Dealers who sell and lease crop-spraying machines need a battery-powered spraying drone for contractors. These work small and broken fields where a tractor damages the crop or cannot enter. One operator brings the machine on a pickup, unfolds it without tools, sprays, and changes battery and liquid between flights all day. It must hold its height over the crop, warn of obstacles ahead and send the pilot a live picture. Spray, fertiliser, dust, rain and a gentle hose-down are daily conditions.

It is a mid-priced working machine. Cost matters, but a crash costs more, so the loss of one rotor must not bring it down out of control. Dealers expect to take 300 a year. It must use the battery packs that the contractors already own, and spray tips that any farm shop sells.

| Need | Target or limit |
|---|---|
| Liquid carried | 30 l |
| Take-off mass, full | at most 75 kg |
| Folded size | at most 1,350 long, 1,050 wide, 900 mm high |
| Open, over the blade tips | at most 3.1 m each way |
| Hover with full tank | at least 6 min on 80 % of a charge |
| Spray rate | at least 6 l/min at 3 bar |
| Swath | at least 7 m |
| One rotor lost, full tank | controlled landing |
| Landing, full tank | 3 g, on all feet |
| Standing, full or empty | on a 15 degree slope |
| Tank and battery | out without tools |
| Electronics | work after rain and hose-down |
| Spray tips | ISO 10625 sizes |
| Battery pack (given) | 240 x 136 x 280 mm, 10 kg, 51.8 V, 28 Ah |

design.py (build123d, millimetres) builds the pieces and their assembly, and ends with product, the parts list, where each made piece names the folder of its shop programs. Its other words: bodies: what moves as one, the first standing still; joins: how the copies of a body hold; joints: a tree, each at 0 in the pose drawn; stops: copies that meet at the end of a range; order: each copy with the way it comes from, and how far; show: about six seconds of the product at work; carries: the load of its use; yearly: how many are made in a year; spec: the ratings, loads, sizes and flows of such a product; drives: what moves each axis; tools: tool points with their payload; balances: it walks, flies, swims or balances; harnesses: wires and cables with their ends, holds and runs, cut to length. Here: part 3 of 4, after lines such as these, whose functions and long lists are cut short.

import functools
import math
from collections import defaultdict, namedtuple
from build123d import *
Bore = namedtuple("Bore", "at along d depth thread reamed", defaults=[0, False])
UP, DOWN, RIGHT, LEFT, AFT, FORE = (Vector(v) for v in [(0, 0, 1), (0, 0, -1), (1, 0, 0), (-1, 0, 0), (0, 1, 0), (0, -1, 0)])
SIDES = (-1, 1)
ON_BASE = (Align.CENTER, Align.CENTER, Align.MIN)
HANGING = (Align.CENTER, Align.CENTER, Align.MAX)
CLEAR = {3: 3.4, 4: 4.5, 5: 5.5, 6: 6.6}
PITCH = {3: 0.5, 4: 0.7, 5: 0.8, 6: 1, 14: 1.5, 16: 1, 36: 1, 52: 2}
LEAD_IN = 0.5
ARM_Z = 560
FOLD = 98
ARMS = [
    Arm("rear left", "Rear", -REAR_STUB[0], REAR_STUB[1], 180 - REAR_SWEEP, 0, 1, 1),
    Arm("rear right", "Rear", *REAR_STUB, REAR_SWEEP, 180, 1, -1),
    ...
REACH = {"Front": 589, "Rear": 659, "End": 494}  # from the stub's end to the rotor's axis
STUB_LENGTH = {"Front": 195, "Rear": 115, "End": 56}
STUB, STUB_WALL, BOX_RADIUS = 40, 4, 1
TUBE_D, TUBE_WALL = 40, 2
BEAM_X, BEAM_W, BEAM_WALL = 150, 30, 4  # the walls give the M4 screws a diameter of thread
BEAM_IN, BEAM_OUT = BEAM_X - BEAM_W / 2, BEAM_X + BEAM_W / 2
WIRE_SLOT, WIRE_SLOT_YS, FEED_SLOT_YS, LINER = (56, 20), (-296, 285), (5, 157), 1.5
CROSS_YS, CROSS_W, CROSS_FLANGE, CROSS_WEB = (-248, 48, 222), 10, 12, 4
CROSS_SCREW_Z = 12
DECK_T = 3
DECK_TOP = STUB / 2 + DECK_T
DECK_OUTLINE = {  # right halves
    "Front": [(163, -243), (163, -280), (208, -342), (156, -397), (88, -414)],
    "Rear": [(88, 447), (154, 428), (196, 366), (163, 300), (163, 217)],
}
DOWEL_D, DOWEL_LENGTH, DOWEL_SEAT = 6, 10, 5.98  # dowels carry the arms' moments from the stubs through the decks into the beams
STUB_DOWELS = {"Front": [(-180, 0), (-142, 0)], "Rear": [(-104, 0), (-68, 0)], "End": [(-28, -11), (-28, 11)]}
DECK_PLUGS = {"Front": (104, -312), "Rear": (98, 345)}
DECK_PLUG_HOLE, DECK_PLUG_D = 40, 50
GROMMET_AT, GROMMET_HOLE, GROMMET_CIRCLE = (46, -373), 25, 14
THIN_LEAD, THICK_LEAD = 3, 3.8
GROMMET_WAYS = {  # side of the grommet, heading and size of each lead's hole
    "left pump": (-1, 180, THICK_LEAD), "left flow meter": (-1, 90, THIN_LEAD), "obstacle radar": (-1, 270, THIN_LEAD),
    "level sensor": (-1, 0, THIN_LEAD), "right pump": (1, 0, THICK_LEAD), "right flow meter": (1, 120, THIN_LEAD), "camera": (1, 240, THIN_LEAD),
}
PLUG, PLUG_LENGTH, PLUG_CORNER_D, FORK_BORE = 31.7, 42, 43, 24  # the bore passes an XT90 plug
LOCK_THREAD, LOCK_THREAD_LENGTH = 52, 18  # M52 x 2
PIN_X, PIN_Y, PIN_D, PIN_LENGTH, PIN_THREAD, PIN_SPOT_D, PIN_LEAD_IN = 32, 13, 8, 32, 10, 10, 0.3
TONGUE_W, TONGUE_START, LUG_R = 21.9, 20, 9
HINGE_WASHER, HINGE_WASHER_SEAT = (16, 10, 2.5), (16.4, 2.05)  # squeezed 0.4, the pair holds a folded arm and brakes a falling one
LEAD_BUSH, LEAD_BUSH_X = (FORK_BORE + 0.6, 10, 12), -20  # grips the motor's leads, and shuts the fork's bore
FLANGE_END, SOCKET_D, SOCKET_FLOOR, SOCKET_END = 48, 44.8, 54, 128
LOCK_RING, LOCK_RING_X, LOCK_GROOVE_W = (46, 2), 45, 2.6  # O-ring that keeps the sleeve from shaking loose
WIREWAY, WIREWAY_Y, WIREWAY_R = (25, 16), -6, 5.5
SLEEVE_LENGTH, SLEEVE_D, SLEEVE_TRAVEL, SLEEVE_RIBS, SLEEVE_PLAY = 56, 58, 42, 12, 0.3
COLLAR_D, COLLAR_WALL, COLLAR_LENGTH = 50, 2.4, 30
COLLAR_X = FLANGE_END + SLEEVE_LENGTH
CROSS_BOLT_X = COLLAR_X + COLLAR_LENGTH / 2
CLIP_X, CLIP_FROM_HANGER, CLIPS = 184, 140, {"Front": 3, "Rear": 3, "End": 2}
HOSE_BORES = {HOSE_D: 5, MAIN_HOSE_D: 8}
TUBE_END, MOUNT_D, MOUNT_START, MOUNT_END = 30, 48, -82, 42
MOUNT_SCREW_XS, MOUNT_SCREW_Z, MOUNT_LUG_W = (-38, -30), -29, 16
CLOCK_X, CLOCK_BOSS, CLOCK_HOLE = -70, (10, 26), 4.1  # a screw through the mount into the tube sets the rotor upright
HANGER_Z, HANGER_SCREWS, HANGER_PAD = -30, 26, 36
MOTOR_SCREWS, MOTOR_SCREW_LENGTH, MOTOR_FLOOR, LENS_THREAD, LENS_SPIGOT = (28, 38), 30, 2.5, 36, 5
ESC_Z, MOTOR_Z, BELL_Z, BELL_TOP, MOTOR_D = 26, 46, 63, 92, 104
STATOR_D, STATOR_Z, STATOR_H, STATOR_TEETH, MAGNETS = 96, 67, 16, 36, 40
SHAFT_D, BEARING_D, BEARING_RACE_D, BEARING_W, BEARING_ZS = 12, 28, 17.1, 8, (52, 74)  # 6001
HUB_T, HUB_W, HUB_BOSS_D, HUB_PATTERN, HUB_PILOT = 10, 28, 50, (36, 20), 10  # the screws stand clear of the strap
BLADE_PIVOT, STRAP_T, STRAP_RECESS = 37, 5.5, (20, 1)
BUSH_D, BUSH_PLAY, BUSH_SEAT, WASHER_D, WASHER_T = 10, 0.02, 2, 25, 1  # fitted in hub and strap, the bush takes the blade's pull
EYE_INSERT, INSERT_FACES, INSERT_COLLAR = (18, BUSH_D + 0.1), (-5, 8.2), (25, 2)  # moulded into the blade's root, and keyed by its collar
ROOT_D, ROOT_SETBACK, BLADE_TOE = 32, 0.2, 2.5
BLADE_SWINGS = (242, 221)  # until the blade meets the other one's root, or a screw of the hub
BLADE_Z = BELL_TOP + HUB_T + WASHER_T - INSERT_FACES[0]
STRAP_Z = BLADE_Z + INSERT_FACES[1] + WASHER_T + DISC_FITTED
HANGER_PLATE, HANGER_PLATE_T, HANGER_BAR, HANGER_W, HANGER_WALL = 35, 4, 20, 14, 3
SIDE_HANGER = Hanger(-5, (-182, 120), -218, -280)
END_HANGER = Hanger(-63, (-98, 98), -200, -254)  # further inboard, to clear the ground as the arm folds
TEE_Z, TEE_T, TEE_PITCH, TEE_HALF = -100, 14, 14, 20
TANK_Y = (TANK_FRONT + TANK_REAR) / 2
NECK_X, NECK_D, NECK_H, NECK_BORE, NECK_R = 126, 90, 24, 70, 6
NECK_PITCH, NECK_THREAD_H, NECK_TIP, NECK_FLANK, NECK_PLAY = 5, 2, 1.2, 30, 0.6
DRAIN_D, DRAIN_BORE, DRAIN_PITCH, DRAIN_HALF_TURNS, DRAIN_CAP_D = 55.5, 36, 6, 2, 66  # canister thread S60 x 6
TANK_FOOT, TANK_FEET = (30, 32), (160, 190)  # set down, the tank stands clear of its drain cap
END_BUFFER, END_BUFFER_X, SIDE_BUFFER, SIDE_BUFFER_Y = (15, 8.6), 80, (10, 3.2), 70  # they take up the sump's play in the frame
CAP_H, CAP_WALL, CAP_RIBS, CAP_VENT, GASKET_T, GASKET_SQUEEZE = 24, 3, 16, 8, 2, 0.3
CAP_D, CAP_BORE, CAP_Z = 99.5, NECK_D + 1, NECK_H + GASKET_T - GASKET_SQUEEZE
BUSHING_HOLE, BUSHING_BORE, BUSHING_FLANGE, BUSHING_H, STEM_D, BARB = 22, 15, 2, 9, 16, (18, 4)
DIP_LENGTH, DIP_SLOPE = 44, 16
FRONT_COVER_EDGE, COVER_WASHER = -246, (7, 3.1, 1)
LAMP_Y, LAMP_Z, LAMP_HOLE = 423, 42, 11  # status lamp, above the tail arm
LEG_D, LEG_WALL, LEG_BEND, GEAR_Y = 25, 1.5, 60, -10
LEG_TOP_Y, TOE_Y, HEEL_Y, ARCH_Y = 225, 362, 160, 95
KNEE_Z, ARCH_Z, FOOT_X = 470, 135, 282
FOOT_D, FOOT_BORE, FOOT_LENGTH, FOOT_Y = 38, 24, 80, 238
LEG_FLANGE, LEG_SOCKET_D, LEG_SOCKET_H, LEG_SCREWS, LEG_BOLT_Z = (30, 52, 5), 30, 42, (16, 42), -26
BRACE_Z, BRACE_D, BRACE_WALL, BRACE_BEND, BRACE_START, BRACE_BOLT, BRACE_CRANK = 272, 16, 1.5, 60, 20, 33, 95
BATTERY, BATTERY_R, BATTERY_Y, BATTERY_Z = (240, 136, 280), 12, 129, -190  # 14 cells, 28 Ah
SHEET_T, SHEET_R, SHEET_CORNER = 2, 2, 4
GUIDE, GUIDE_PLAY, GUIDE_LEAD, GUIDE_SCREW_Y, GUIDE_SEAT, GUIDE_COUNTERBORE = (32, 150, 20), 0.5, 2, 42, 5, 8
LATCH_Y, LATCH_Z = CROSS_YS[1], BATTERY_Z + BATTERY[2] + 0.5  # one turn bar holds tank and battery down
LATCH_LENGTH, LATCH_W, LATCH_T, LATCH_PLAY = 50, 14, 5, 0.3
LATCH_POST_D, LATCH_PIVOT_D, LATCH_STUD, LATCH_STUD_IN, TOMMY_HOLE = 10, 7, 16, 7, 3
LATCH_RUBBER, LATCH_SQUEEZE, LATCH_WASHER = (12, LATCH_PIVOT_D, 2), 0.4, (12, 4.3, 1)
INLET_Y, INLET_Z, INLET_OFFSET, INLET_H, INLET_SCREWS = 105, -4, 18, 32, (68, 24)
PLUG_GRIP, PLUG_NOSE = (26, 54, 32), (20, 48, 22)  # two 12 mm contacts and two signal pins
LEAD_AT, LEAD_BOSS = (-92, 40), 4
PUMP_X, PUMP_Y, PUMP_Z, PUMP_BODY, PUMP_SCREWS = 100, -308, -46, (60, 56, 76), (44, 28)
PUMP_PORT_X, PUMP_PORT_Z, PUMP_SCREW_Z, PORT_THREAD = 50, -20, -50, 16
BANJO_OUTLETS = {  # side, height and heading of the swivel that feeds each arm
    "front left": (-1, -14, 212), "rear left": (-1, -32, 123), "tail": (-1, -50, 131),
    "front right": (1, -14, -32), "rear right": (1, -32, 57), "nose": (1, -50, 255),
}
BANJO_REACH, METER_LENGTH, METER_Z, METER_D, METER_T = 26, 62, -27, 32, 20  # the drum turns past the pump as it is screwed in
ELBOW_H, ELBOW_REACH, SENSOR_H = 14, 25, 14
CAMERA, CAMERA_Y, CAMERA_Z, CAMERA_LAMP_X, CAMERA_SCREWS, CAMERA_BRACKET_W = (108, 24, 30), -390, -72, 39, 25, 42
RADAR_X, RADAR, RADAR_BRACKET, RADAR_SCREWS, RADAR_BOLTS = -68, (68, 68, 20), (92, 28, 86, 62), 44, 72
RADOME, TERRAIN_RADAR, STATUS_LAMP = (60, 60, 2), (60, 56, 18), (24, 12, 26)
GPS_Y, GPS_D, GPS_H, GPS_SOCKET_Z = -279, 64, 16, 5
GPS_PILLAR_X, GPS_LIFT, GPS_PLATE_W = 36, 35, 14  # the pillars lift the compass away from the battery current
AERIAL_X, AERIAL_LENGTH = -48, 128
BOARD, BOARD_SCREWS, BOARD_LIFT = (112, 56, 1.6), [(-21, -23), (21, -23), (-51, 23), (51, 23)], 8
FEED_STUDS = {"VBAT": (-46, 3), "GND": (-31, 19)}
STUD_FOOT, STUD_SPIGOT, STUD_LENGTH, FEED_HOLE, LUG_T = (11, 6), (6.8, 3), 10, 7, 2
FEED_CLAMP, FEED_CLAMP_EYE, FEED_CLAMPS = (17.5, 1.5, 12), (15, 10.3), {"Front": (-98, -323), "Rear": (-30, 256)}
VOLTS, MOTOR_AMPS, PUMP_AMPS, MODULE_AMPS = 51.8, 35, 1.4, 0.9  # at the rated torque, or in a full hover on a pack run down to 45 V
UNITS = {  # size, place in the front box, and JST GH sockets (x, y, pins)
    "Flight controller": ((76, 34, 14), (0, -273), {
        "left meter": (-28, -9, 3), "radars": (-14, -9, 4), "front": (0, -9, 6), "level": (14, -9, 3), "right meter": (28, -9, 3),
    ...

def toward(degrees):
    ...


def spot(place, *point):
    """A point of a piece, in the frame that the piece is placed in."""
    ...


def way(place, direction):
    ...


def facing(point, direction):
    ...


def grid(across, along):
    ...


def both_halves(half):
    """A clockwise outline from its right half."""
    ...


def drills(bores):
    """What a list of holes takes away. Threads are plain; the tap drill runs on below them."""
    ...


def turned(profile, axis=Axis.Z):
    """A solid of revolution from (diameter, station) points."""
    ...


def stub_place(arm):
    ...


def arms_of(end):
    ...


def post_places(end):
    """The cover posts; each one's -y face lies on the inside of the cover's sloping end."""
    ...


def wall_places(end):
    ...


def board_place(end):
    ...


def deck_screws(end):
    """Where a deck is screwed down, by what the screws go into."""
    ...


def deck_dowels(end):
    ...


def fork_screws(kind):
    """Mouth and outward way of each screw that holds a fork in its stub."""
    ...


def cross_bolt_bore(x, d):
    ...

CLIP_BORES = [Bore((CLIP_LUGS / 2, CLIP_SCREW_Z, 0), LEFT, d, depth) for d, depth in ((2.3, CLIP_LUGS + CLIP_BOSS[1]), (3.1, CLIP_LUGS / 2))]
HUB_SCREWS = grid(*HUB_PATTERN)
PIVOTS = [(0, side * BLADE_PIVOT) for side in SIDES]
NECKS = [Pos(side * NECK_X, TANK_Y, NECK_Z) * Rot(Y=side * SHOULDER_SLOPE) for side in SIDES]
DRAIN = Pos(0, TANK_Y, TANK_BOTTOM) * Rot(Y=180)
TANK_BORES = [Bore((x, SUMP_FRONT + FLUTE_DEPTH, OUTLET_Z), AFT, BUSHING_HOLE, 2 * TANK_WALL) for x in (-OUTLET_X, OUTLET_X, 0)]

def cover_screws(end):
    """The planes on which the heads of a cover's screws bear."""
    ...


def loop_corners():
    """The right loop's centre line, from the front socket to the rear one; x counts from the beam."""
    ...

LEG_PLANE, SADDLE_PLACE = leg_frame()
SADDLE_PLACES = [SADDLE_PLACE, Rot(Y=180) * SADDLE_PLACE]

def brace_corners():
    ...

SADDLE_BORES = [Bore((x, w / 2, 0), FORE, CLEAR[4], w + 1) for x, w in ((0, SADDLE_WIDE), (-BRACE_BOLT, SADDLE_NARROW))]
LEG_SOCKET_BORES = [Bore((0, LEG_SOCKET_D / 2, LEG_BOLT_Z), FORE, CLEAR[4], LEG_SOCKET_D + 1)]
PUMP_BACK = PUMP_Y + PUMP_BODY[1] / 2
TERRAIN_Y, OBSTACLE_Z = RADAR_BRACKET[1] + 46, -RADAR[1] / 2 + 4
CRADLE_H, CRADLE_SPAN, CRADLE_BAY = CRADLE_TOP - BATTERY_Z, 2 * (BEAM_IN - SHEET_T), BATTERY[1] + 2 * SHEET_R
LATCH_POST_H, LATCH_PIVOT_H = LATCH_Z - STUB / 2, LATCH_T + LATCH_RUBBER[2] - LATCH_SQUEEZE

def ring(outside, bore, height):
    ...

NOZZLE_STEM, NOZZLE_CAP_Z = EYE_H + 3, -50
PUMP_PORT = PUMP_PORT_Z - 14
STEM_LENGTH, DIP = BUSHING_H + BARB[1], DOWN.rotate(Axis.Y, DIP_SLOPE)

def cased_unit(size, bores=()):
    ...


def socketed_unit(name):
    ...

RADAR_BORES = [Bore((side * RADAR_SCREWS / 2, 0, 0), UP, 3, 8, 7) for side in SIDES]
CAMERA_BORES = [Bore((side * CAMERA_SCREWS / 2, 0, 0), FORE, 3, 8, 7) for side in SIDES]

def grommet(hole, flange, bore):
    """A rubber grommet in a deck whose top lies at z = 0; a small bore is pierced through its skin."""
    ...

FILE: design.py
def lead_grommet(side):
    """Slit to each hole, so that leads go in with their plugs on."""
    with BuildPart() as rubber:
        add(grommet(GROMMET_HOLE, GROMMET_HOLE + 6, 0))
        for hand, heading, d in GROMMET_WAYS.values():
            if hand == side:
                with Locations(toward(heading) * GROMMET_CIRCLE / 2):
                    Hole(d / 2)
    return rubber.part


def make_left_grommet():
    return lead_grommet(-1)


def make_right_grommet():
    return lead_grommet(1)


def make_receiver_pillar():
    return hexagon(5.5, GPS_LIFT, 3)


def make_standoff():
    return hexagon(5.5, BOARD_LIFT, 3)


def make_flight_controller():
    return socketed_unit("Flight controller")


def make_power_module():
    return socketed_unit("Power module")


def make_radio_receiver():
    return socketed_unit("Radio receiver")


def make_status_lamp():
    with BuildPart() as lamp:
        add(cased_unit(STATUS_LAMP))
        with Locations(Plane.XZ.offset(STATUS_LAMP[1] / 2) * Pos(Y=LAMP_Z - DECK_TOP)):  # JST XA socket
            Box(10, 6.6, 5, align=HANGING, mode=Mode.SUBTRACT)
    return lamp.part


def make_obstacle_radar():
    return cased_unit(RADAR, RADAR_BORES)


def make_radome():
    return cased_unit(RADOME)


def make_terrain_radar():
    return cased_unit(TERRAIN_RADAR, RADAR_BORES)


def make_bearing_outer_ring():
    return ring(BEARING_D, BEARING_RACE_D + 0.1, BEARING_W)


def make_bearing_inner_ring():
    return ring(BEARING_RACE_D, SHAFT_D, BEARING_W)


def make_pierced_deck_plug():
    return grommet(DECK_PLUG_HOLE, DECK_PLUG_D, THICK_LEAD)


def make_deck_plug():
    return grommet(DECK_PLUG_HOLE, DECK_PLUG_D, 0)


# ---------------------------------------------------------------- bought: fasteners

HEADS = {"ISO4762": {3: (5.5, 3, 2.5), 4: (7, 4, 3), 5: (8.5, 5, 4)},
         "ISO7380": {3: (5.7, 1.65, 2), 4: (7.6, 2.2, 2.5), 5: (9.5, 2.75, 3), 6: (10.5, 3.3, 4)}, "TAPPING": {2.9: (5.5, 2.4, 2)}}
NUTS = {4: (7, 3.2, 5), 5: (8, 4.7, 6.2)}


def make_screw(standard, d, length):
    head, high, key = HEADS[standard][d]
    crown = [(head, 0.9 * high), (0.9 * head, high)] if standard == "ISO4762" else [(head, 0.15 * high), (0.9 * head, 0.4 * high), (0.5 * head, high)]
    with BuildPart() as screw:
        add(turned([(0, -length), (0.78 * d, -length), (d, 0.12 * d - length), (d, 0), (head, 0), *crown, (0, high)]))
        with BuildSketch(Plane.XY.offset(high)):
            RegularPolygon(key / 2, 6, major_radius=False)
        extrude(amount=-0.55 * high, mode=Mode.SUBTRACT)
    return screw.part


def hexagon(flats, height, bore):
    with BuildPart() as prism:
        with BuildSketch():
            RegularPolygon(flats / 2, 6, major_radius=False)
            Circle(bore / 2, mode=Mode.SUBTRACT)
        extrude(amount=height)
    return prism.part


def make_cover_washer():
    return ring(*COVER_WASHER)


def make_latch_rubber():
    return ring(*LATCH_RUBBER)


def make_latch_washer():
    return ring(*LATCH_WASHER)


def pin(d, length, lead_in, bores=()):
    with BuildPart() as rod:
        Cylinder(d / 2, length, align=ON_BASE)
        chamfer(rod.edges().filter_by(GeomType.CIRCLE), lead_in)
        if bores:
            add(drills(bores), mode=Mode.SUBTRACT)
    return rod.part


PIN_BORES = [Bore((0, 0, z), along, 5, PIN_THREAD + 2, PIN_THREAD) for z, along in ((0, UP), (PIN_LENGTH, DOWN))]


def make_hinge_pin():
    return pin(PIN_D - 0.02, PIN_LENGTH, PIN_LEAD_IN, PIN_BORES)


def make_dowel():
    return pin(DOWEL_D, DOWEL_LENGTH, LEAD_IN)


def make_latch_stud():
    return pin(4, LATCH_STUD, LEAD_IN)


def make_lock_nut(d):
    flats, body, high = NUTS[d]
    with BuildPart() as nut:
        add([hexagon(flats, body, d), ring(0.85 * flats, d, high)])
    return nut.part


# ---------------------------------------------------------------- places, in the order of assembly

LEVEL = Pos(Z=ARM_Z)
PLACES, BODIES = defaultdict(list), defaultdict(list, frame=[])
ORDER, JOINS, JOINTS, STOPS, DRIVES = [], [], [], [], []
FITTED = defaultdict(dict)  # the copies of each arm and box that leads and hoses run to
BEAMS = ["Left beam-1", "Right beam-1"]


def place_copy(piece, place, body="frame"):
    PLACES[piece].append(place)
    BODIES[body].append(f"{piece}-{len(PLACES[piece])}")
    return BODIES[body][-1]


def put(steps, piece, places, comes, travel=40, body="frame"):
    names = [place_copy(piece, place, body) for place in places]
    steps.append({"put": names, "from": comes, "travel": travel})
    return names


def drive_in(steps, piece, seats, body="frame", travel=30):
    """Screws, nuts and the like, each along its own axis; those that point the same way share a step."""
    by_way = defaultdict(list)
    for seat in seats:
        by_way[tuple(round(v, 5) + 0.0 for v in way(seat, UP))].append(seat)
    return [name for comes, row in by_way.items() for name in put(steps, piece, row, comes, travel, body)]


def bolt_through(steps, screw, nut, place, bores, body="frame"):
    """A bolt and a lock nut for each through hole of the piece at that place."""
    drive_in(steps, screw, [place * facing(b.at, -b.along) for b in bores], body, bores[0].depth + 12)
    drive_in(steps, nut, [place * facing(Vector(b.at) + b.along * (b.depth - 1), b.along) for b in bores], body, 10)


def put_group(name, steps, comes, travel, into=ORDER):
    into.extend([{"group": name, "steps": steps}, {"put": [f"@{name}"], "from": comes, "travel": travel}])


def hinge(name, on, moves, place, **words):
    JOINTS.append({"name": name, "type": "hinge", "on": on, "moves": moves, "at": place.position, "axis": way(place, UP), **words})


def screw_deck(points, piece, side, under=0):
    drive_in(ORDER, piece, [LEVEL * facing(at + UP * side * (DECK_TOP + under), UP * side) for at in points], travel=16)


def dowel_deck(points, seats, side):
    pins = drive_in(ORDER, "Dowel", [LEVEL * facing(at + UP * side * (STUB / 2 - STUB_WALL), UP * side) for at in points], travel=16)
    JOINS.extend([name, seat, "press"] for name, seat in zip(pins, seats))


def dowelled_stubs(end):
    return [FITTED[arm]["stub"] for arm in arms_of(end) for _ in STUB_DOWELS[arm.kind]]


def hinge_place(arm):
    return LEVEL * stub_place(arm) * Rot(X=arm.roll)


def tongue_place(arm):
    return hinge_place(arm) * Pos(PIN_X, PIN_Y) * Rot(Z=FOLD) * Pos(-PIN_X, -PIN_Y)


def arm_place(arm):
    return tongue_place(arm) * Rot(X=-arm.roll)


def hanger_place(arm):
    """Side hangers lie along their arms, the end ones across."""
    return arm_place(arm) * Pos(REACH[arm.kind] + hanger_of(arm).x, 0, HANGER_Z) * Rot(Z=90 * (arm.kind == "End"))


def hanger_of(arm):
    return END_HANGER if arm.kind == "End" else SIDE_HANGER


def clip_stations(arm):
    last, gaps = REACH[arm.kind] + hanger_of(arm).x - CLIP_FROM_HANGER, CLIPS[arm.kind] - 1
    return [CLIP_X + (last - CLIP_X) * k / gaps for k in range(gaps + 1)]


def fit_frame():
    put(ORDER, "Left beam", [LEVEL * Pos(-BEAM_X, 0)], UP)
    put(ORDER, "Cross member", [LEVEL * Pos(0, y) for y in CROSS_YS], RIGHT)
    put(ORDER, "Right beam", [LEVEL * Pos(BEAM_X, 0)], RIGHT)
    for piece, x, ys in (("Cap screw M4x12", BEAM_IN + BEAM_WALL, CROSS_YS[::2]), ("Button screw M4x40", BEAM_OUT, CROSS_YS[1:2])):
        drive_in(ORDER, piece, [LEVEL * facing((side * x, y, z * CROSS_SCREW_Z), RIGHT * side) for side in SIDES for y in ys for z in SIDES],
                 travel=50)
    for hand, x, z, ys, out in (("Left", -BEAM_IN, 0, WIRE_SLOT_YS, RIGHT), ("Right", BEAM_IN, 0, WIRE_SLOT_YS, LEFT),
                                ("Left", -BEAM_X, -STUB / 2, FEED_SLOT_YS, DOWN)):
        liners = drive_in(ORDER, "Slot grommet", [LEVEL * Plane((x, y, z), x_dir=AFT, z_dir=out).location for y in ys], travel=15)
        JOINS.extend([liner, f"{hand} beam-1", "snap"] for liner in liners)
    for end in DECK_OUTLINE:
        screws, dowels = deck_screws(end), deck_dowels(end)
        dowel_deck(dowels["beam"], BEAMS, -1)
        put(ORDER, f"{end} lower deck", [LEVEL * Pos(Z=-DECK_TOP)], DOWN)
        screw_deck(screws["beam"], "Button screw M4x8", -1)
        for arm in arms_of(end):
            place = LEVEL * stub_place(arm)
            FITTED[arm]["stub"], = put(ORDER, f"{arm.kind} stub", [place], UP, 50)
            FITTED[arm]["fork"], = put(ORDER, "Hinge fork", [hinge_place(arm)], way(place, RIGHT), PLUG_LENGTH + 10)
            drive_in(ORDER, "Cap screw M4x10", [place * facing(*seat) for seat in fork_screws(arm.kind) if seat[0].Z], travel=16)
            drive_in(ORDER, "Button screw M4x8", [place * facing(*seat) for seat in fork_screws(arm.kind) if not seat[0].Z], travel=16)
            if arm.kind != "End":
                edge = place * Pos(-STUB_LENGTH[end], -math.copysign((STUB - STUB_WALL) / 2, arm.x * arm.y))
                JOINS.append([*put(ORDER, "Edge trim", [edge], way(place, LEFT), 15), FITTED[arm]["stub"], "clamp"])
        dowel_deck(dowels["stub"], dowelled_stubs(end), -1)
        put(ORDER, f"{end} box wall", [LEVEL * place for place in wall_places(end)], UP, 50)
        put(ORDER, "Cover post", [LEVEL * place for place in post_places(end)], UP, 50)
        screw_deck(screws["post"] + screws["wall"], "Button screw M4x10", -1)
        screw_deck(screws["fork"], "Button screw M4x12", -1)
        if end == "Front":  # the pump and camera brackets share the deck's screws
            screw_deck(screws["stub"][:-2], "Button screw M4x8", -1)
            put(ORDER, "Pump bracket", [LEVEL * Pos(0, PUMP_BACK, -DECK_TOP)], DOWN)
            screw_deck(screws["cross"], "Button screw M4x12", -1, SHEET_T)
            put(ORDER, "Camera bracket", [LEVEL * Pos(0, CAMERA_Y, -DECK_TOP)], DOWN)
            screw_deck(screws["stub"][-2:], "Button screw M4x10", -1, SHEET_T)
            for hand, at in zip(("Right", "Left"), both_halves([GROMMET_AT])):
                JOINS.append([*put(ORDER, f"{hand} grommet", [FLOOR_OF_BOX * Pos(*at)], UP, 15), "Front lower deck-1", "snap"])
        else:
            screw_deck(screws["stub"], "Button screw M4x8", -1)
            screw_deck(screws["cross"], "Button screw M4x10", -1)


def fit_landing_gear():
    for side in SIDES:
        sockets = [LEVEL * Pos(side * BEAM_X, GEAR_Y + end * LEG_TOP_Y, -STUB / 2) * Rot(Z=90 - 90 * end) for end in SIDES]
        put(ORDER, "Leg socket", sockets, DOWN)
        drive_in(ORDER, "Cap screw M4x10", [socket * facing((x, y, -LEG_FLANGE[2]), DOWN) for socket in sockets for x, y in grid(*LEG_SCREWS)],
                 travel=50)
        place, steps = Pos(side * BEAM_X, GEAR_Y) * Rot(Z=90 - 90 * side), []
        loop, = put(steps, "Landing loop", [place], UP)
        feet = [place_copy("Foot sleeve", place * facing((FOOT_X - BEAM_X, end * FOOT_Y, FOOT_D / 2), AFT)) for end in SIDES]
        steps.append({"put": feet, "along": loop})
        JOINS.extend([foot, loop, "press"] for foot in feet)
        put_group(f"landing loop {len(PLACES['Landing loop'])}", steps, DOWN, 50)
        for socket in sockets:
            bolt_through(ORDER, "Button screw M4x40", "Lock nut M4", socket, LEG_SOCKET_BORES)
    for turn in (0, 180):
        plane = Pos(0, GEAR_Y) * Rot(Z=turn) * LEG_PLANE
        saddles = [plane * place * Rot(X=90 * side) for place, side in zip(SADDLE_PLACES, (1, -1))]
        for saddle in saddles:
            put(ORDER, "Brace saddle", [saddle], way(saddle, LEFT), 30)
            bolt_through(ORDER, "Button screw M4x40", "Lock nut M4", saddle, SADDLE_BORES[:1])
        put(ORDER, "Leg brace", [plane], way(plane, FORE), 50)
        for saddle in saddles:
            bolt_through(ORDER, "Button screw M4x30", "Lock nut M4", saddle, SADDLE_BORES[1:])


INLET_PLACE = LEVEL * Pos(-BEAM_OUT - INLET_OFFSET, INLET_Y, INLET_Z)
BATTERY_PLACE = LEVEL * Pos(0, BATTERY_Y, BATTERY_Z)
FLOOR_OF_BOX = LEVEL * Pos(Z=-STUB / 2)
LATCH_PLACE = LEVEL * Pos(0, LATCH_Y, LATCH_Z)
GPS_PLACE = LEVEL * Pos(0, GPS_Y, DECK_TOP + GPS_LIFT + SHEET_T)
PUMP_PLACES = [LEVEL * Pos(side * PUMP_X, PUMP_Y, PUMP_Z) * Rot(Z=90 + 90 * side) for side in SIDES]
METER_PLACES = [LEVEL * Pos(side * (PUMP_X - PUMP_PORT_X), PUMP_Y, PUMP_Z + PUMP_PORT) for side in SIDES]
BANJO_PLACES = [LEVEL * Pos(side * (PUMP_X + PUMP_PORT_X), PUMP_Y, PUMP_Z + PUMP_PORT) for side in SIDES]
*OUTLET_PLACES, SENSOR_PLACE = (LEVEL * Plane(bore.at, x_dir=UP, z_dir=FORE).offset(BUSHING_FLANGE).location for bore in TANK_BORES)
RADAR_PLACE = Pos(spot(Pos(0, GEAR_Y) * LEG_PLANE, RADAR_X, brace_corners()[1].Y)) * Pos(0, -RADAR_BRACKET[1], -BRACE_D / 2)
CAMERA_PLACE = LEVEL * Pos(0, CAMERA_Y, CAMERA_Z)
AERIAL_PLACES = [LEVEL * stub_place(arm) * facing((AERIAL_X, 0, -STUB / 2), DOWN) for arm in ARMS if arm.kind == "Front"]


def fit_battery_bay():
    put(ORDER, "Battery cradle", [BATTERY_PLACE], DOWN, 60)
    for side in SIDES:
        guide = LEVEL * Pos(side * CRADLE_SPAN / 2, BATTERY_Y) * Rot(Z=90 + 90 * side)
        put(ORDER, "Battery guide", [guide], UP)
        drive_in(ORDER, "Cap screw M4x12", [guide * facing((GUIDE_SEAT, end * GUIDE_SCREW_Y, 0), RIGHT) for end in SIDES])
    put(ORDER, "Battery inlet", [INLET_PLACE], LEFT)
    drive_in(ORDER, "Cap screw M3x8", [INLET_PLACE * facing((INLET_OFFSET - 3, y, z - INLET_Z), LEFT) for y, z in grid(*INLET_SCREWS)])


def fit_tank_bay():
    for side, beam_copy, (k, y) in zip(SIDES, BEAMS, enumerate(CROSS_YS, 1)):
        ends = [LEVEL * facing((x * END_BUFFER_X, y - side * CROSS_WEB / 2, 0), FORE * side) for x in SIDES]
        flanks = [LEVEL * facing((side * BEAM_IN, TANK_Y + end * SIDE_BUFFER_Y, 0), LEFT * side) for end in SIDES]
        for piece, seats, carrier in (("End buffer", ends, f"Cross member-{k}"), ("Side buffer", flanks, beam_copy)):
            JOINS.extend([name, carrier, "glue"] for name in drive_in(ORDER, piece, seats))  # self-adhesive
    drive_in(ORDER, "Latch stud", [LEVEL * Pos(0, LATCH_Y, STUB / 2 - LATCH_STUD_IN)])
    drive_in(ORDER, "Latch post", [LATCH_PLACE])


def fit_latch():
    bar = place_copy("Latch bar", LATCH_PLACE, "latch")
    ORDER.append({"put": [bar], "turn": {"at": LATCH_PLACE.position, "axis": UP, "angle": 90}, "from": UP, "travel": 120})
    rubber, = drive_in(ORDER, "Latch rubber", [LATCH_PLACE * Pos(Z=LATCH_T - LATCH_SQUEEZE / 2)])
    drive_in(ORDER, "Latch washer", [LATCH_PLACE * Pos(Z=LATCH_PIVOT_H)])
    drive_in(ORDER, "Button screw M4x8", [LATCH_PLACE * Pos(Z=LATCH_PIVOT_H + LATCH_WASHER[2])])
    hinge("latch", "frame", "latch", LATCH_PLACE, holds_by=[rubber, bar])


def fit_electronics():
    for end in DECK_OUTLINE:
        board = LEVEL * board_place(end)
        put(ORDER, "Standoff", [board * Pos(*at, -BOARD_LIFT) for at in BOARD_SCREWS], UP)
        drive_in(ORDER, "Cap screw M3x6", [board * facing((*at, -BOARD_LIFT - DECK_T), DOWN) for at in BOARD_SCREWS], travel=12)
        steps = []
        card, = put(steps, "Distribution board", [board], UP)
        studs = [board * Pos(*at, BOARD[2]) for at in FEED_STUDS.values()]
        FITTED[end]["studs"] = drive_in(steps, "Feed stud", studs)
        JOINS.extend([stud, card, "solder"] for stud in FITTED[end]["studs"])
        put_group(f"{end.lower()} board", steps, UP, 40)
        drive_in(ORDER, "Cap screw M3x5", [board * Pos(*at, BOARD[2]) for at in BOARD_SCREWS])
        drive_in(ORDER, "Lock nut M5", [stud * Pos(Z=STUD_FOOT[1] + LUG_T) for stud in studs])
        clamp = FLOOR_OF_BOX * Pos(*FEED_CLAMPS[end])
        FITTED[end]["clamp"], = put(ORDER, "Feed clamp", [clamp], UP)
        bolt_through(ORDER, "Button screw M4x12", "Lock nut M4", clamp, [Bore((0, 0, -DECK_T), UP, CLEAR[4], DECK_T + 2 * FEED_CLAMP[1] + 1)])
    for piece, (_, at, _) in UNITS.items():
        JOINS.append([*put(ORDER, piece, [FLOOR_OF_BOX * Pos(*at)], UP), "Front lower deck-1", "glue"])  # adhesive pad
    drive_in(ORDER, "Aerial", AERIAL_PLACES)
    camera = [place_copy("Camera", CAMERA_PLACE)] + [place_copy("Camera lamp", CAMERA_PLACE * facing((side * CAMERA_LAMP_X, -CAMERA[1], 0), FORE))
                                                     for side in SIDES]
    ORDER.append({"put": camera, "from": FORE, "travel": 40})
    drive_in(ORDER, "Cap screw M3x8", [CAMERA_PLACE * facing(Vector(b.at) + AFT * SHEET_T, AFT) for b in CAMERA_BORES], travel=15)
    steps = []
    put(steps, "Radar bracket", [RADAR_PLACE], UP)
    ahead, below = RADAR_PLACE * Pos(Z=OBSTACLE_Z) * Rot(X=90), RADAR_PLACE * Pos(0, TERRAIN_Y, -SHEET_T) * Rot(X=180)
    steps.append({"put": [place_copy("Obstacle radar", ahead), place_copy("Radome", ahead * Pos(Z=RADAR[2]))], "from": FORE, "travel": 20})
    drive_in(steps, "Cap screw M3x8", [ahead * facing(Vector(b.at) + DOWN * SHEET_T, DOWN) for b in RADAR_BORES], travel=15)
    put(steps, "Terrain radar", [below], DOWN, 70)
    drive_in(steps, "Cap screw M3x8", [below * facing(Vector(b.at) + DOWN * SHEET_T, DOWN) for b in RADAR_BORES], travel=15)
    put_group("radars", steps, DOWN, 30)
    bolts = [Bore((side * RADAR_BOLTS / 2, RADAR_BRACKET[1], BRACE_D), DOWN, CLEAR[4], BRACE_D + SHEET_T + 1) for side in SIDES]
    bolt_through(ORDER, "Button screw M4x25", "Lock nut M4", RADAR_PLACE, bolts)


def fit_pumps():
    for side, hand, place, meter, port in zip(SIDES, ("left", "right"), PUMP_PLACES, METER_PLACES, BANJO_PLACES):
        name = f"{hand} pump"
        unit = [place_copy("Pump", place), place_copy("Pump rotor", place, name)]
        steps = [{"put": unit}]
        put(steps, "Flow meter", [meter], DOWN, 15)
        put(steps, f"{hand.title()} banjo", [port], DOWN, 15)
        put_group(name, steps, FORE, 30)
        drive_in(ORDER, "Cap screw M4x10", [LEVEL * facing((side * PUMP_X + x, PUMP_BACK + SHEET_T, PUMP_Z + PUMP_SCREW_Z + z), AFT)
                                            for x, z in grid(*PUMP_SCREWS)], travel=16)
        hinge(name, "frame", name, place)
        DRIVES.append({"joint": name, "by": unit, "rated": 0.16, "peak": 0.3, "speed": 3500 * 6})

def fit_leg_clips(arm):
    """The hose of an arm at the rear runs aft along the outside of two legs, just below its swivel."""
    side, drop, _ = BANJO_OUTLETS[arm.name]
    knee, toe = loop_corners()[1:3]
    seat = knee + (toe - knee) * (ARM_Z + PUMP_Z + PUMP_PORT + drop - 11 - knee.Z) / (toe.Z - knee.Z)
    FITTED[arm]["leg clips"] = []
    for end in SIDES:
        rise = Vector(side * (knee.X - toe.X), end * (toe.Y - knee.Y), knee.Z - toe.Z)
        place = Plane((side * (BEAM_X + seat.X), GEAR_Y - end * seat.Y, seat.Z), x_dir=AFT.cross(rise) * side, z_dir=rise).location
        clip, = put(ORDER, "Leg clip", [place], way(place, RIGHT), 25)
        JOINS.append([clip, f"Landing loop-{1 + (side > 0)}", "clamp"])
        FITTED[arm]["leg clips"].append((clip, place))


def fit_rotor(arm, motor, arm_steps):
    """The propeller is built and balanced aside, and goes on the bell as a unit."""
    rotor, place, steps = f"{arm.name} rotor", motor * Rot(Z=arm.parked), []
    put(steps, "Blade hub", [place * Pos(Z=BELL_TOP)], way(place, UP), body=rotor)
    seats = [place * Pos(*at, BELL_TOP + HUB_T) for at in PIVOTS]
    drive_in(steps, "Blade bush", [seat * Pos(Z=-BUSH_SEAT) for seat in seats], rotor)
    drive_in(steps, "Blade washer", seats, rotor)
    for k, (side, at) in enumerate(zip(SIDES, PIVOTS), 1):
        root, body = place * Pos(*at, BLADE_Z) * Rot(Z=180 + side * BLADE_TOE), f"{arm.name} blade {k}"
        moulding = []
        insert, = put(moulding, "Root insert", [root], way(place, UP), body=body)
        vane, = put(moulding, "Anticlockwise blade" if arm.sense > 0 else "Clockwise blade", [root], way(place, UP), body=body)
        JOINS.append([vane, insert, "overmould"])
        put_group(body, moulding, way(place, UP), 40, steps)
        washer, = drive_in(steps, "Blade washer", [root * Pos(Z=INSERT_FACES[1])], body)
        disc, = drive_in(steps, "Disc spring", [place * Pos(*at, STRAP_Z)], rotor)
        hinge(body, rotor, body, root * Rot(X=90 + 90 * side), range=[0, BLADE_SWINGS[side == arm.sense]], after=ALL_OPEN, holds_by=[disc, washer])
    put(steps, "Hub strap", [place * Pos(Z=STRAP_Z)], way(place, UP), body=rotor)
    drive_in(steps, "Button screw M6x30", [place * Pos(*at, STRAP_Z + STRAP_T - STRAP_RECESS[1]) for at in PIVOTS], rotor, 40)
    put_group(rotor, steps, way(place, UP), 30, arm_steps)
    drive_in(arm_steps, "Button screw M4x16", [place * Pos(*at, BELL_TOP + HUB_T) for at in HUB_SCREWS], rotor)


def fit_arm(arm):
    body, sleeve, rotor = (f"{arm.name} {link}" for link in ("arm", "sleeve", "rotor"))
    place, steps, fitted = arm_place(arm), [], FITTED[arm]
    out, motor, fork = way(place, RIGHT), place * Pos(REACH[arm.kind], 0), hanger_place(arm)
    tongue, = put(steps, "Hinge tongue", [tongue_place(arm)], out, body=body)
    put(steps, "Lock ring", [place * Pos(LOCK_RING_X, 0) * Rot(Y=90)], -out, body=body)
    floor = TONGUE_W / 2 - HINGE_WASHER_SEAT[1]
    washers = drive_in(steps, "Hinge washer", [tongue_place(arm) * facing((PIN_X, PIN_Y, z * floor), UP * z) for z in SIDES], body)
    put(steps, "Lock sleeve", [place * Pos(FLANGE_END, 0) * Rot(Y=90)], out, 90, sleeve)
    put(steps, "Collar", [tongue_place(arm) * Pos(COLLAR_X, 0)], out, body=body)
    tube, = put(steps, f"{arm.kind} arm tube", [tongue_place(arm) * Pos(SOCKET_FLOOR, 0)], out, 90, body)
    # The cross bolt's plain shank spans the tube, where the motor's leads pass it.
    bolt_through(steps, "Cap screw M5x60", "Lock nut M5", place * Rot(X=arm.roll % 180), cross_bolt_bore(CROSS_BOLT_X, COLLAR_D), body)
    fitted["clips"] = []
    for x in clip_stations(arm):
        clip = place * Plane.YZ.offset(x).location
        fitted["clips"] += put(steps, "Hose clip", [clip], out, REACH[arm.kind] + 2 * TUBE_END - x, body)
        drive_in(steps, "Tapping screw 2.9x9.5", [clip * facing(CLIP_BORES[0].at, RIGHT)], body)
    unit = [place_copy(piece, motor, body) for piece in ("Motor mount", "Speed controller", "Motor base", "Motor stator", "Motor winding")]
    unit += [place_copy("Motor bell", motor * Rot(Z=arm.parked), rotor), place_copy("Lamp lens", motor * Pos(MOUNT_END, 0), body)]
    unit += [place_copy("Motor screw", motor * Pos(*at, MOTOR_Z + MOTOR_FLOOR), body) for at in grid(*MOTOR_SCREWS)]
    fitted["mount"], _, base, stator, _, bell = unit[:6]
    JOINS.append([stator, base, "press"])
    for z in BEARING_ZS:
        for piece, on, seat in (("Bearing outer ring", body, base), ("Bearing inner ring", rotor, bell)):
            unit.append(place_copy(piece, motor * Pos(Z=z), on))
            JOINS.append([unit[-1], seat, "press"])
    steps.append({"put": unit, "from": out, "travel": 130})
    drive_in(steps, "Button screw M4x8", [motor * facing((CLOCK_X, CLOCK_BOSS[1], 0), AFT)], body)
    drive_in(steps, "Cap screw M3x16", [motor * facing((x, MOUNT_LUG_W / 2, MOUNT_SCREW_Z), AFT) for x in MOUNT_SCREW_XS], body)
    fitted["hanger"], = put(steps, "End hanger" if arm.kind == "End" else "Side hanger", [fork], way(fork, DOWN), body=body)
    drive_in(steps, "Cap screw M3x10", [fork * facing((x, y, -HANGER_PLATE_T), DOWN) for x, y in grid(HANGER_SCREWS, HANGER_SCREWS)], body, 15)
    fitted["tee"], = put(steps, "Hose tee", [fork * Pos(0, HANGER_W / 2, TEE_Z)], way(fork, AFT), body=body)
    drive_in(steps, "Tapping screw 2.9x16", [fork * facing((0, HANGER_W / 2 + TEE_T - 4, TEE_Z), AFT)], body)
    fitted["nozzles"] = []
    for x in hanger_of(arm).eyes:
        seat = fork * Pos(x, 0, hanger_of(arm).bottom) * Rot(Z=180 * (x < 0))
        nozzle = [place_copy("Nozzle body", seat, body), place_copy("Nozzle cap", seat * Pos(Z=NOZZLE_CAP_Z), body)]
        steps.append({"put": nozzle, "from": way(fork, DOWN), "travel": 40})
        fitted["nozzles"].append(nozzle[0])
    fit_rotor(arm, motor, steps)
    ORDER.append({"group": body, "steps": steps})
    # The motor's plugs pass the fork's bare bore; then the slit bush is closed round the leads and pushed in ahead of the tongue.
    fitted["bush"], = drive_in(ORDER, "Lead bush", [LEVEL * stub_place(arm) * facing((LEAD_BUSH_X - LEAD_BUSH[2] / 2, 0, 0), RIGHT)], travel=70)
    JOINS.append([fitted["bush"], fitted["fork"], "press"])
    ORDER.append({"put": [f"@{body}"], "from": way(hinge_place(arm), RIGHT), "travel": 60})
    pivot = hinge_place(arm) * Pos(PIN_X, PIN_Y)
    fitted["pin"], = drive_in(ORDER, "Hinge pin", [pivot * Pos(Z=-PIN_LENGTH / 2)], travel=45)
    drive_in(ORDER, "Button screw M5x8", [pivot * facing((0, 0, z * PIN_LENGTH / 2), UP * z) for z in SIDES], travel=20)
    JOINS.extend([[tube, tongue, "glue"], [fitted["mount"], tube, "clamp"], *([clip, tube, "clamp"] for clip in fitted["clips"])])
    hinge(f"{arm.name} fold", "frame", body, pivot * Rot(X=180), range=[0, FOLD], holds_by=[washers[0], fitted["fork"]],
          after={name: FOLD for name in ALL_OPEN if arm.kind == "Rear" and name.startswith("front")})
    STOPS.extend({"joint": f"{arm.name} fold", "at": angle, "between": [tongue, fitted["fork"]]} for angle in (0, FOLD))
    # The sleeve slides the first 30 mm, and is screwed only the last six turns
    JOINTS.append({"name": f"{arm.name} lock", "type": "screw", "on": body, "moves": sleeve, "at": place.position, "axis": -out,
                   "pitch": PITCH[LOCK_THREAD],
                   "range": [0, LOCK_TURN], "after": ALL_OPEN})
    hinge(rotor, body, rotor, motor * Pos(Z=STATOR_Z) * Rot(X=90 - 90 * arm.sense), after=ALL_OPEN)
    DRIVES.append({"joint": rotor, "by": [stator, bell], "rated": 4.5, "peak": 8, "speed": 4200 * 6})  # a full hover takes 4.1


def close_body():
    for end in DECK_OUTLINE:
        screws, dowels, steps = deck_screws(end), deck_dowels(end), []
        dowel_deck(dowels["stub"] + dowels["beam"], dowelled_stubs(end) + BEAMS, 1)
        plate, = put(steps, f"{end} upper deck", [LEVEL * Pos(Z=STUB / 2)], UP)
        if end == "Front":
            feet = [LEVEL * Pos(side * GPS_PILLAR_X, GPS_Y, DECK_TOP) for side in SIDES]
            put(steps, "Receiver pillar", feet, UP)
            drive_in(steps, "Button screw M3x8", [foot * facing(DOWN * DECK_T, DOWN) for foot in feet])
            shelf, = put(steps, "Receiver plate", [GPS_PLACE * Pos(Z=-SHEET_T)], UP)
            drive_in(steps, "Button screw M3x8", [foot * Pos(Z=GPS_LIFT + SHEET_T) for foot in feet])
            unit, seat = "Satellite receiver", GPS_PLACE
        else:
            unit, seat, shelf = "Status lamp", LEVEL * Pos(0, LAMP_Y, DECK_TOP), plate
        put_group(f"{end.lower()} deck", steps, UP, 40)
        screw_deck(screws["stub"] + screws["beam"], "Button screw M4x8", 1)
        screw_deck(screws["cross"] + screws["post"] + screws["wall"], "Button screw M4x10", 1)
        screw_deck(screws["fork"], "Button screw M4x12", 1)
        for side, at in zip((1, -1), both_halves([DECK_PLUGS[end]])):
            piece = "Pierced deck plug" if side > 0 else "Deck plug"
            JOINS.append([*put(ORDER, piece, [LEVEL * Pos(*at, DECK_TOP)], UP, 15), plate, "snap"])
        JOINS.append([*put(ORDER, unit, [seat], UP), shelf, "glue"])  # adhesive pad
        put(ORDER, f"{end} cover", [LEVEL], UP, 60)
        drive_in(ORDER, "Cover washer", [LEVEL * seat for seat in cover_screws(end)], travel=12)
        drive_in(ORDER, "Button screw M3x8", [LEVEL * seat * Pos(Z=COVER_WASHER[2]) for seat in cover_screws(end)], travel=12)


def fit_tank():
    steps = []
    put(steps, "Tank", [LEVEL], UP)
    for hand, neck in zip(("left", "right"), NECKS):
        name, mouth = f"{hand} cap", LEVEL * neck * Pos(Z=NECK_H)
        gasket, = put(steps, "Cap gasket", [mouth], way(mouth, UP), body=name)
        cap, = put(steps, "Filler cap", [mouth * Pos(Z=GASKET_T - GASKET_SQUEEZE)], way(mouth, UP), body=name)
        steps[-1].update(lead=NECK_PITCH, at=mouth.position)
        valve, = drive_in(steps, "Vent valve", [LEVEL * neck * Pos(Z=CAP_Z + CAP_WALL)], name)
        JOINS.extend([[gasket, cap, "press"], [valve, cap, "snap"]])
        JOINTS.append({"name": name, "type": "screw", "on": "frame", "moves": name, "at": mouth.position, "axis": way(mouth, UP), "pitch": NECK_PITCH,
                       "range": [0, 360 * CAP_H / NECK_PITCH], "comes_out": True})
    feet = drive_in(steps, "Tank foot", [LEVEL * DRAIN * Pos(*at) for at in grid(*TANK_FEET)])
    JOINS.extend([foot, "Tank-1", "weld"] for foot in feet)  # spin welded
    mouth = LEVEL * DRAIN * Pos(Z=NECK_H)
    cap = [place_copy("Drain cap", mouth * Pos(Z=GASKET_T - GASKET_SQUEEZE), "drain cap"), place_copy("Drain gasket", mouth, "drain cap")]
    steps.append({"put": cap, "from": DOWN, "travel": 40, "lead": DRAIN_PITCH, "at": mouth.position})
    JOINTS.append({"name": "drain cap", "type": "screw", "on": "frame", "moves": "drain cap", "at": mouth.position, "axis": DOWN, "pitch": DRAIN_PITCH,
                   "range": [0, 360 * CAP_H / DRAIN_PITCH], "comes_out": True})
    bushings = drive_in(steps, "Tank bushing", [*OUTLET_PLACES, SENSOR_PLACE], travel=45)
    fittings = [place_copy("Tank outlet", place) for place in OUTLET_PLACES]
    steps.append({"put": fittings, "path": [FORE * STEM_LENGTH, way(SENSOR_PLACE, DIP) * -2 * DIP_LENGTH]})
    for bushing, fitting in zip(bushings, fittings + drive_in(steps, "Level sensor", [SENSOR_PLACE], travel=50)):
        JOINS.extend([[bushing, "Tank-1", "snap"], [fitting, bushing, "press"]])
    put_group("tank", steps, UP, 460)
    JOINS.extend(["Tank-1", beam_copy, "rests"] for beam_copy in BEAMS)


def fit_battery():
    put(ORDER, "Battery", [BATTERY_PLACE], UP, 340)
    put(ORDER, "Battery plug", [INLET_PLACE], UP, 20)
    JOINS.append(["Battery-1", "Battery cradle-1", "rests"])
    JOINS.append(["Battery plug-1", "Battery inlet-1", "press"])  # its sprung contacts grip, and it is pulled by hand


ALL_OPEN = {f"{arm.name} fold": FOLD for arm in sorted(ARMS, key=lambda arm: arm.kind)}
LOCK_TURN = 360 * SLEEVE_TRAVEL / PITCH[LOCK_THREAD]

fit_frame()
fit_landing_gear()
fit_battery_bay()
fit_tank_bay()
fit_electronics()
fit_pumps()
for each_arm in arms_of("Rear"):
    fit_leg_clips(each_arm)
for each_arm in ARMS:
    fit_arm(each_arm)
close_body()
fit_tank()
fit_battery()
fit_latch()


# ---------------------------------------------------------------- leads and hoses
# VBAT: battery, 51.8 V; 183 A in a hover with a full tank, 214 A at the motors' rated torque, more for seconds. A 300 A plug and its inlet,
#   whose two AWG4 pairs end in ring lugs on the studs of the distribution boards.
#   The battery's own protection guards this rail; a fuse in it would drop the aircraft.
#   Each board feeds three motors by XT90 (J1 to J3: 45 A, 90 A for seconds) and AWG10: 35 A each, 80 A at the peak.
#   Each motor's controller sits under it and gets its PWM from a latching plug, J5 to J7.
# AUX1, AUX2: VBAT behind a 4 A fuse each; the pumps with their own drivers (front J9, J10; 3 A at the peak), the status lamp (rear J9).
# AVI: VBAT behind a 4 A fuse of its own; the power module alone (front J11, a Micro-Fit socket that takes no signal plug).
# +5V: power module, 3 A; the flight controller, and through it the satellite receiver, both flow meters, the level sensor and both radars (CAN).
# +12V: power module, 1 A; the radio receiver, and through it the camera.
# The flight controller reads the pack's voltage from the power module (VSENSE), and its current, charge and temperature from the BMS (CAN).
# Its outputs reach each board on J8. The battery plug is the main switch.

HARNESSES = []
ARMS_ON = FITTED[ARMS[-1]]["pin"]
FRONT_BOARD, REAR_BOARD = "Distribution board-1", "Distribution board-2"
RAIL_COLOURS = {"GND": "black", **dict.fromkeys(["VBAT", "AUX1", "AUX2", "AVI", "+12V", "+5V"], "red")}
COLOURS = ["white", "yellow", "green", "blue", "orange", "grey"]


def level(*points):
    return [spot(LEVEL, *point) for point in points]


def end_at(copy, by, place, point, out, **words):
    return {"on": copy, "by": by, "at": spot(place, *point), "out": way(place, out), **words}


def socket_of(unit, name):
    size, at, sockets = UNITS[unit]
    x, y, pins = sockets[name]
    return end_at(f"{unit}-1", f"JST GH {pins}", FLOOR_OF_BOX * Pos(*at), (x, y, size[2]), UP, row=RIGHT, keyed="marked sleeve")


def plug_of(board, ref, **words):
    return {"board": board, "ref": ref, "keyed": "marked sleeve", **words}


def link(name, a, b, length, points, after=ARMS_ON, cover=None, **carries):
    """A harness of one run, from end a to end b."""
    run = {"via": ["a", length, *points, "b"], **({"cover": cover} if cover else {})}
    HARNESSES.append({"name": name, "after": after, "ends": {"a": a, "b": b}, "runs": [run], **carries})


def wires(nets, size, amps):
    return [[net, f"a.{pin}", f"b.{pin}", f"{size} {RAIL_COLOURS.get(net, colour)}", amps] for pin, (net, colour) in enumerate(zip(nets, COLOURS), 1)]


def cable(nets, amps, mm2=0.08, d=THIN_LEAD):
    cores = [[net, str(pin), str(pin), RAIL_COLOURS.get(net, colour), amps] for pin, (net, colour) in enumerate(zip(nets, COLOURS), 1)]
    return [{"kind": f"{len(nets)}x{mm2} cable", "d": d, "from": "a", "to": "b", "cores": cores}]


def data_pair(a, b, first):
    """The twisted pair of the battery's CAN bus, from pins 3 and 4 of end a."""
    return [[net, f"{a}.{3 + k}", f"{b}.{first + k}", f"AWG26 PTFE {COLOURS[k]}", 0.05] for k, net in enumerate(("BMSH", "BMSL"))]


def hose(d):
    return [{"kind": f"white PU hose {d}x{HOSE_BORES[d]}", "d": d, "from": "a", "to": "b"}]


def wire_motor(arm):
    """The bush in the fork takes the pull of folding off the plugs; the slack lies in the tube."""
    board, front = (FRONT_BOARD, True) if arm.y < 0 else (REAR_BOARD, False)
    k = 2 if arm.kind == "End" else 1 if (arm.x < 0) == front else 3
    fork, tongue = hinge_place(arm), tongue_place(arm)
    bend = [spot(fork * Pos(PIN_X, PIN_Y) * Rot(Z=FOLD * share), 0, WIREWAY_Y - PIN_Y) for share in (0, 0.5, 1)]
    trunk, power, signal = MOTOR_LEADS[arm.kind]
    bush, pinned = FITTED[arm]["bush"], FITTED[arm]["pin"]
    HARNESSES.append({
        "name": f"{arm.name} motor", "after": FITTED[arm]["mount"],
        "ends": {"power": plug_of(board, f"J{k}", after=pinned), "signal": plug_of(board, f"J{k + 4}", after=pinned),
                 "motor": end_at(FITTED[arm]["mount"], "lead", tongue, (REACH[arm.kind] + TUBE_END, 0), LEFT)},
        "holds": {"bush": {"by": bush, "at": spot(fork, LEAD_BUSH_X, 0), "along": way(fork, RIGHT), "after": bush}},
        "runs": [{"via": ["bush", trunk, *bend, spot(tongue, CROSS_BOLT_X, -TUBE_D / 4), "motor"], "cover": "braid"},
                 {"via": ["power", power, *[spot(fork, 2 - STUB_LENGTH[arm.kind], 0)] * (arm.kind != "End"), "bush"], "dressed": arm.kind != "End"},
                 ["signal", signal, spot(fork, -STUB_LENGTH[arm.kind] - 10, 0) + UP * 8, "bush"]],
        "wires": [["VBAT", "power.2", "motor.1", "AWG10 silicone red", MOTOR_AMPS], ["GND", "power.1", "motor.2", "AWG10 silicone black", MOTOR_AMPS],
                  [f"M{k}", "signal.1", "motor.3", "AWG26 silicone white", 0.01], ["GND", "signal.2", "motor.4", "AWG26 silicone black", 0.01]],
    })


def wire_feed(end, side):
    """The inlet comes with its leads; their lugs are threaded through the beam, and a clamp takes the pull off the studs."""
    trunk, points, out, tails = FEEDS[end]
    board, amps = LEVEL * board_place(end), 3 * MOTOR_AMPS + 2 * PUMP_AMPS + MODULE_AMPS
    lugs = {net: end_at(stud, "ring M5", board, (*at, BOARD[2] + STUD_FOOT[1]), out, row=UP, amps=150, mm2=25)
            for (net, at), stud in zip(FEED_STUDS.items(), FITTED[end]["studs"])}
    HARNESSES.append({
        "name": f"{end.lower()} feed", "after": ARMS_ON,
        "ends": {"inlet": end_at("Battery inlet-1", "lead", INLET_PLACE, (0, side * 12, -INLET_H), DOWN, row=RIGHT), **lugs},
        "holds": {"clamp": {"by": FITTED[end]["clamp"], "at": spot(FLOOR_OF_BOX * Pos(*FEED_CLAMPS[end]), 0, *FEED_CLAMP_EYE), "along": RIGHT}},
        "runs": [{"via": ["inlet", trunk, *level(*points), "clamp"], "cover": "braid", "dressed": end == "Front"},
                 *(["clamp", tail, net] for net, tail in zip(lugs, tails))],
        "wires": [[net, f"inlet.{pin}", f"{net}.1", f"AWG4 silicone {RAIL_COLOURS[net]}", amps] for pin, net in enumerate(lugs, 1)],
    })
    if end == "Front":  # the battery's data pair leaves the braid at the clamp
        feed = HARNESSES[-1]
        feed["ends"]["data"] = socket_of("Flight controller", "battery")
        feed["runs"].append({"via": ["clamp", 105, *level((-55, -288, 12)), "data"], "cover": "twisted"})
        feed["wires"] += data_pair("inlet", "data", 1)


def deck_lead(name, end, a, b, inside, outside, cables):
    """A lead to a unit on an upper deck; the pierced plug closes round it. Inside and outside: its length, then its points."""
    plug = f"Pierced deck plug-{1 + (end == 'Rear')}"
    seal = {"by": plug, "at": spot(LEVEL, *DECK_PLUGS[end], DECK_TOP), "along": UP, "after": plug}
    run = ["a", inside[0], *level(*inside[1:]), "seal", outside[0], *level(*outside[1:]), "b"]
    HARNESSES.append({"name": name, "after": ARMS_ON, "ends": {"a": a, "b": b}, "holds": {"seal": seal}, "runs": [run], "cables": cables})


def wire_supply():
    plug = end_at("Battery inlet-1", "heavy-duty 4", INLET_PLACE, (0, 0, PLUG_GRIP[2]), UP, drawn="Battery plug-1", row=AFT, amps=300, mm2=70)
    pack = end_at("Battery-1", "lead", BATTERY_PLACE, (*LEAD_AT, BATTERY[2] + LEAD_BOSS), UP, row=AFT)
    link("battery", pack, plug, 245, level((-138, 137, 148), (-184, 104, 95)), "Battery plug-1", "braid",
         wires=wires(["VBAT", "GND"], "AWG0 silicone", 6 * MOTOR_AMPS + 2 * PUMP_AMPS + MODULE_AMPS) + data_pair("a", "b", 3))
    for side, end in zip(SIDES, FEEDS):
        wire_feed(end, side)
    size, at, _ = UNITS["Power module"]
    link("module supply", plug_of(FRONT_BOARD, "J11"), end_at("Power module-1", "lead", FLOOR_OF_BOX * Pos(*at), (size[0] / 2, -6, size[2] / 2),
                                                              RIGHT),
         75, level((-35, -296, 8)), wires=wires(["AVI", "GND"], "AWG22", MODULE_AMPS))
    link("controller supply", socket_of("Power module", "5 V"), socket_of("Flight controller", "supply"), 60, level((-50, -264, 6)),
         wires=wires(["+5V", "+5V", "VSENSE", "GND", "GND"], "AWG26", 1))
    link("radio supply", socket_of("Power module", "12 V"), socket_of("Radio receiver", "supply"), 205, level((-60, -257, 14), (60, -257, 14)),
         wires=wires(["+12V", "GND"], "AWG26", 0.9))


def wire_controls():
    outputs = ["M1", "M2", "M3", "P1", "P2", "GND"]
    link("front signals", socket_of("Flight controller", "front"), plug_of(FRONT_BOARD, "J8"), 40, level((2, -290, 12)),
         wires=wires(outputs, "AWG28", 0.01))
    through_beam = level((20, -272, 14), (110, -296, 10), (135, -290, 2), (150, -250, 0), (150, 240, 0), (135, 280, 2), (20, 318, 13))
    link("rear signals", socket_of("Flight controller", "rear"), plug_of(REAR_BOARD, "J8"), 905, through_beam, cables=cable(outputs, 0.01, d=THICK_LEAD))
    link("radio link", socket_of("Flight controller", "radio"), socket_of("Radio receiver", "link"), 55, level((48, -266, 6)),
         cover="twisted", wires=wires(["SBUS", "TX>RX", "RX>TX", "GND"], "AWG28", 0.01))
    lamp = end_at("Status lamp-1", "JST XA 3", LEVEL, (0, LAMP_Y - STATUS_LAMP[1] / 2, LAMP_Z), FORE, row=RIGHT, after="Status lamp-1")
    deck_lead("status lamp", "Rear", plug_of(REAR_BOARD, "J9"), lamp, (160, (10, 358, 14), (78, 356, 4)), (145, (60, 372, 52)),
              cable(["P1", "AUX1", "GND"], 0.02, 0.34, THICK_LEAD))
    puck = end_at("Satellite receiver-1", "JST GH 4", GPS_PLACE, (0, -GPS_D / 2, GPS_SOCKET_Z), FORE, row=RIGHT, after="Satellite receiver-1")
    deck_lead("satellite receiver", "Front", socket_of("Flight controller", "satellites"), puck, (130, (34, -276, 12), (86, -306, 2)),
              (150, (80, -328, 50), (26, -345, 58)), cable(["+5V", "CANH", "CANL", "GND"], 0.2, d=THICK_LEAD))
    size, at, _ = UNITS["Radio receiver"]
    for k, (arm, place, length) in enumerate(zip(ARMS[2:4], AERIAL_PLACES, (395, 236)), 1):
        points = [spot(LEVEL * stub_place(arm), x, 0, z) + AFT * 11 for x, z in ((AERIAL_X - 25, 4), (-STUB_LENGTH["Front"] - 5, 11))]
        radio = end_at("Radio receiver-1", "U.FL", FLOOR_OF_BOX * Pos(*at), (9 * k, -11, size[2]), UP, exit=FORE)
        link(f"aerial {k}", end_at(f"Aerial-{k}", "lead", place, (0, 0, -STUB_WALL - 1), DOWN), radio, length,
             points + level(*[(60, -326, 16)] * (arm.x < 0)),
             cables=[{"kind": "coax", "d": 1.13, "from": "a", "to": "b"}])


def belly_lead(name, a, b, cables):
    """A lead that leaves the front box by its own hole in a grommet, which seals it and takes its pull."""
    (side, heading, _), (inner, inside, outer, outside) = GROMMET_WAYS[name], BELLY_LEADS[name]
    at = Vector(side * GROMMET_AT[0], GROMMET_AT[1], -STUB / 2) + toward(heading) * GROMMET_CIRCLE / 2
    seal = {"by": "Left grommet-1" if side < 0 else "Right grommet-1", "at": spot(LEVEL, at), "along": DOWN}
    run = ["a", inner, *level(inside, at + Vector(0, 24, 28)), "seal", outer, *level(*outside), "b"]
    HARNESSES.append({"name": name, "after": ARMS_ON, "ends": {"a": a, "b": b}, "holds": {"seal": seal}, "runs": [run], "cables": cables})


def wire_belly():
    for k, (side, hand, meter) in enumerate(zip(SIDES, ("left", "right"), METER_PLACES), 1):
        pump = end_at(f"Pump-{k}", "lead", LEVEL, (side * PUMP_X, PUMP_Y - PUMP_BODY[1] / 2, PUMP_Z - 66), FORE)
        belly_lead(f"{hand} pump", plug_of(FRONT_BOARD, f"J{8 + k}"), pump, cable([f"P{k}", f"AUX{k}", "GND"], PUMP_AMPS, 0.34, THICK_LEAD))
        counter = end_at(f"Flow meter-{k}", "lead", meter, (0, -METER_T / 2, METER_Z), FORE)
        belly_lead(f"{hand} flow meter", socket_of("Flight controller", f"{hand} meter"), counter, cable(["+5V", "FLOW", "GND"], 0.02))
    bus = cable(["+5V", "CANH", "CANL", "GND"], 0.8)
    radar = end_at("Obstacle radar-1", "lead", RADAR_PLACE, (24, -RADAR[2] / 2, OBSTACLE_Z + RADAR[1] / 2), UP)
    belly_lead("obstacle radar", socket_of("Flight controller", "radars"), radar, bus)
    link("terrain radar", end_at("Obstacle radar-1", "lead", RADAR_PLACE, (-RADAR[0] / 2, -RADAR[2] / 2, -11), LEFT),
         end_at("Terrain radar-1", "lead", RADAR_PLACE, (-TERRAIN_RADAR[0] / 2, TERRAIN_Y - 15, -11), LEFT), 100, [spot(RADAR_PLACE, -58, 20, -11)],
         cables=bus)
    camera = end_at("Camera-1", "lead", CAMERA_PLACE, (40, 0, 0), AFT)
    belly_lead("camera", socket_of("Radio receiver", "camera"), camera, cable(["+12V", "VIDEO", "LAMPS", "GND"], 0.5))
    sensor = end_at("Level sensor-1", "M5 3", SENSOR_PLACE, (0, 0, SENSOR_H), UP, after="@tank")
    belly_lead("level sensor", socket_of("Flight controller", "level"), sensor, cable(["+5V", "LEVEL", "GND"], 0.02))
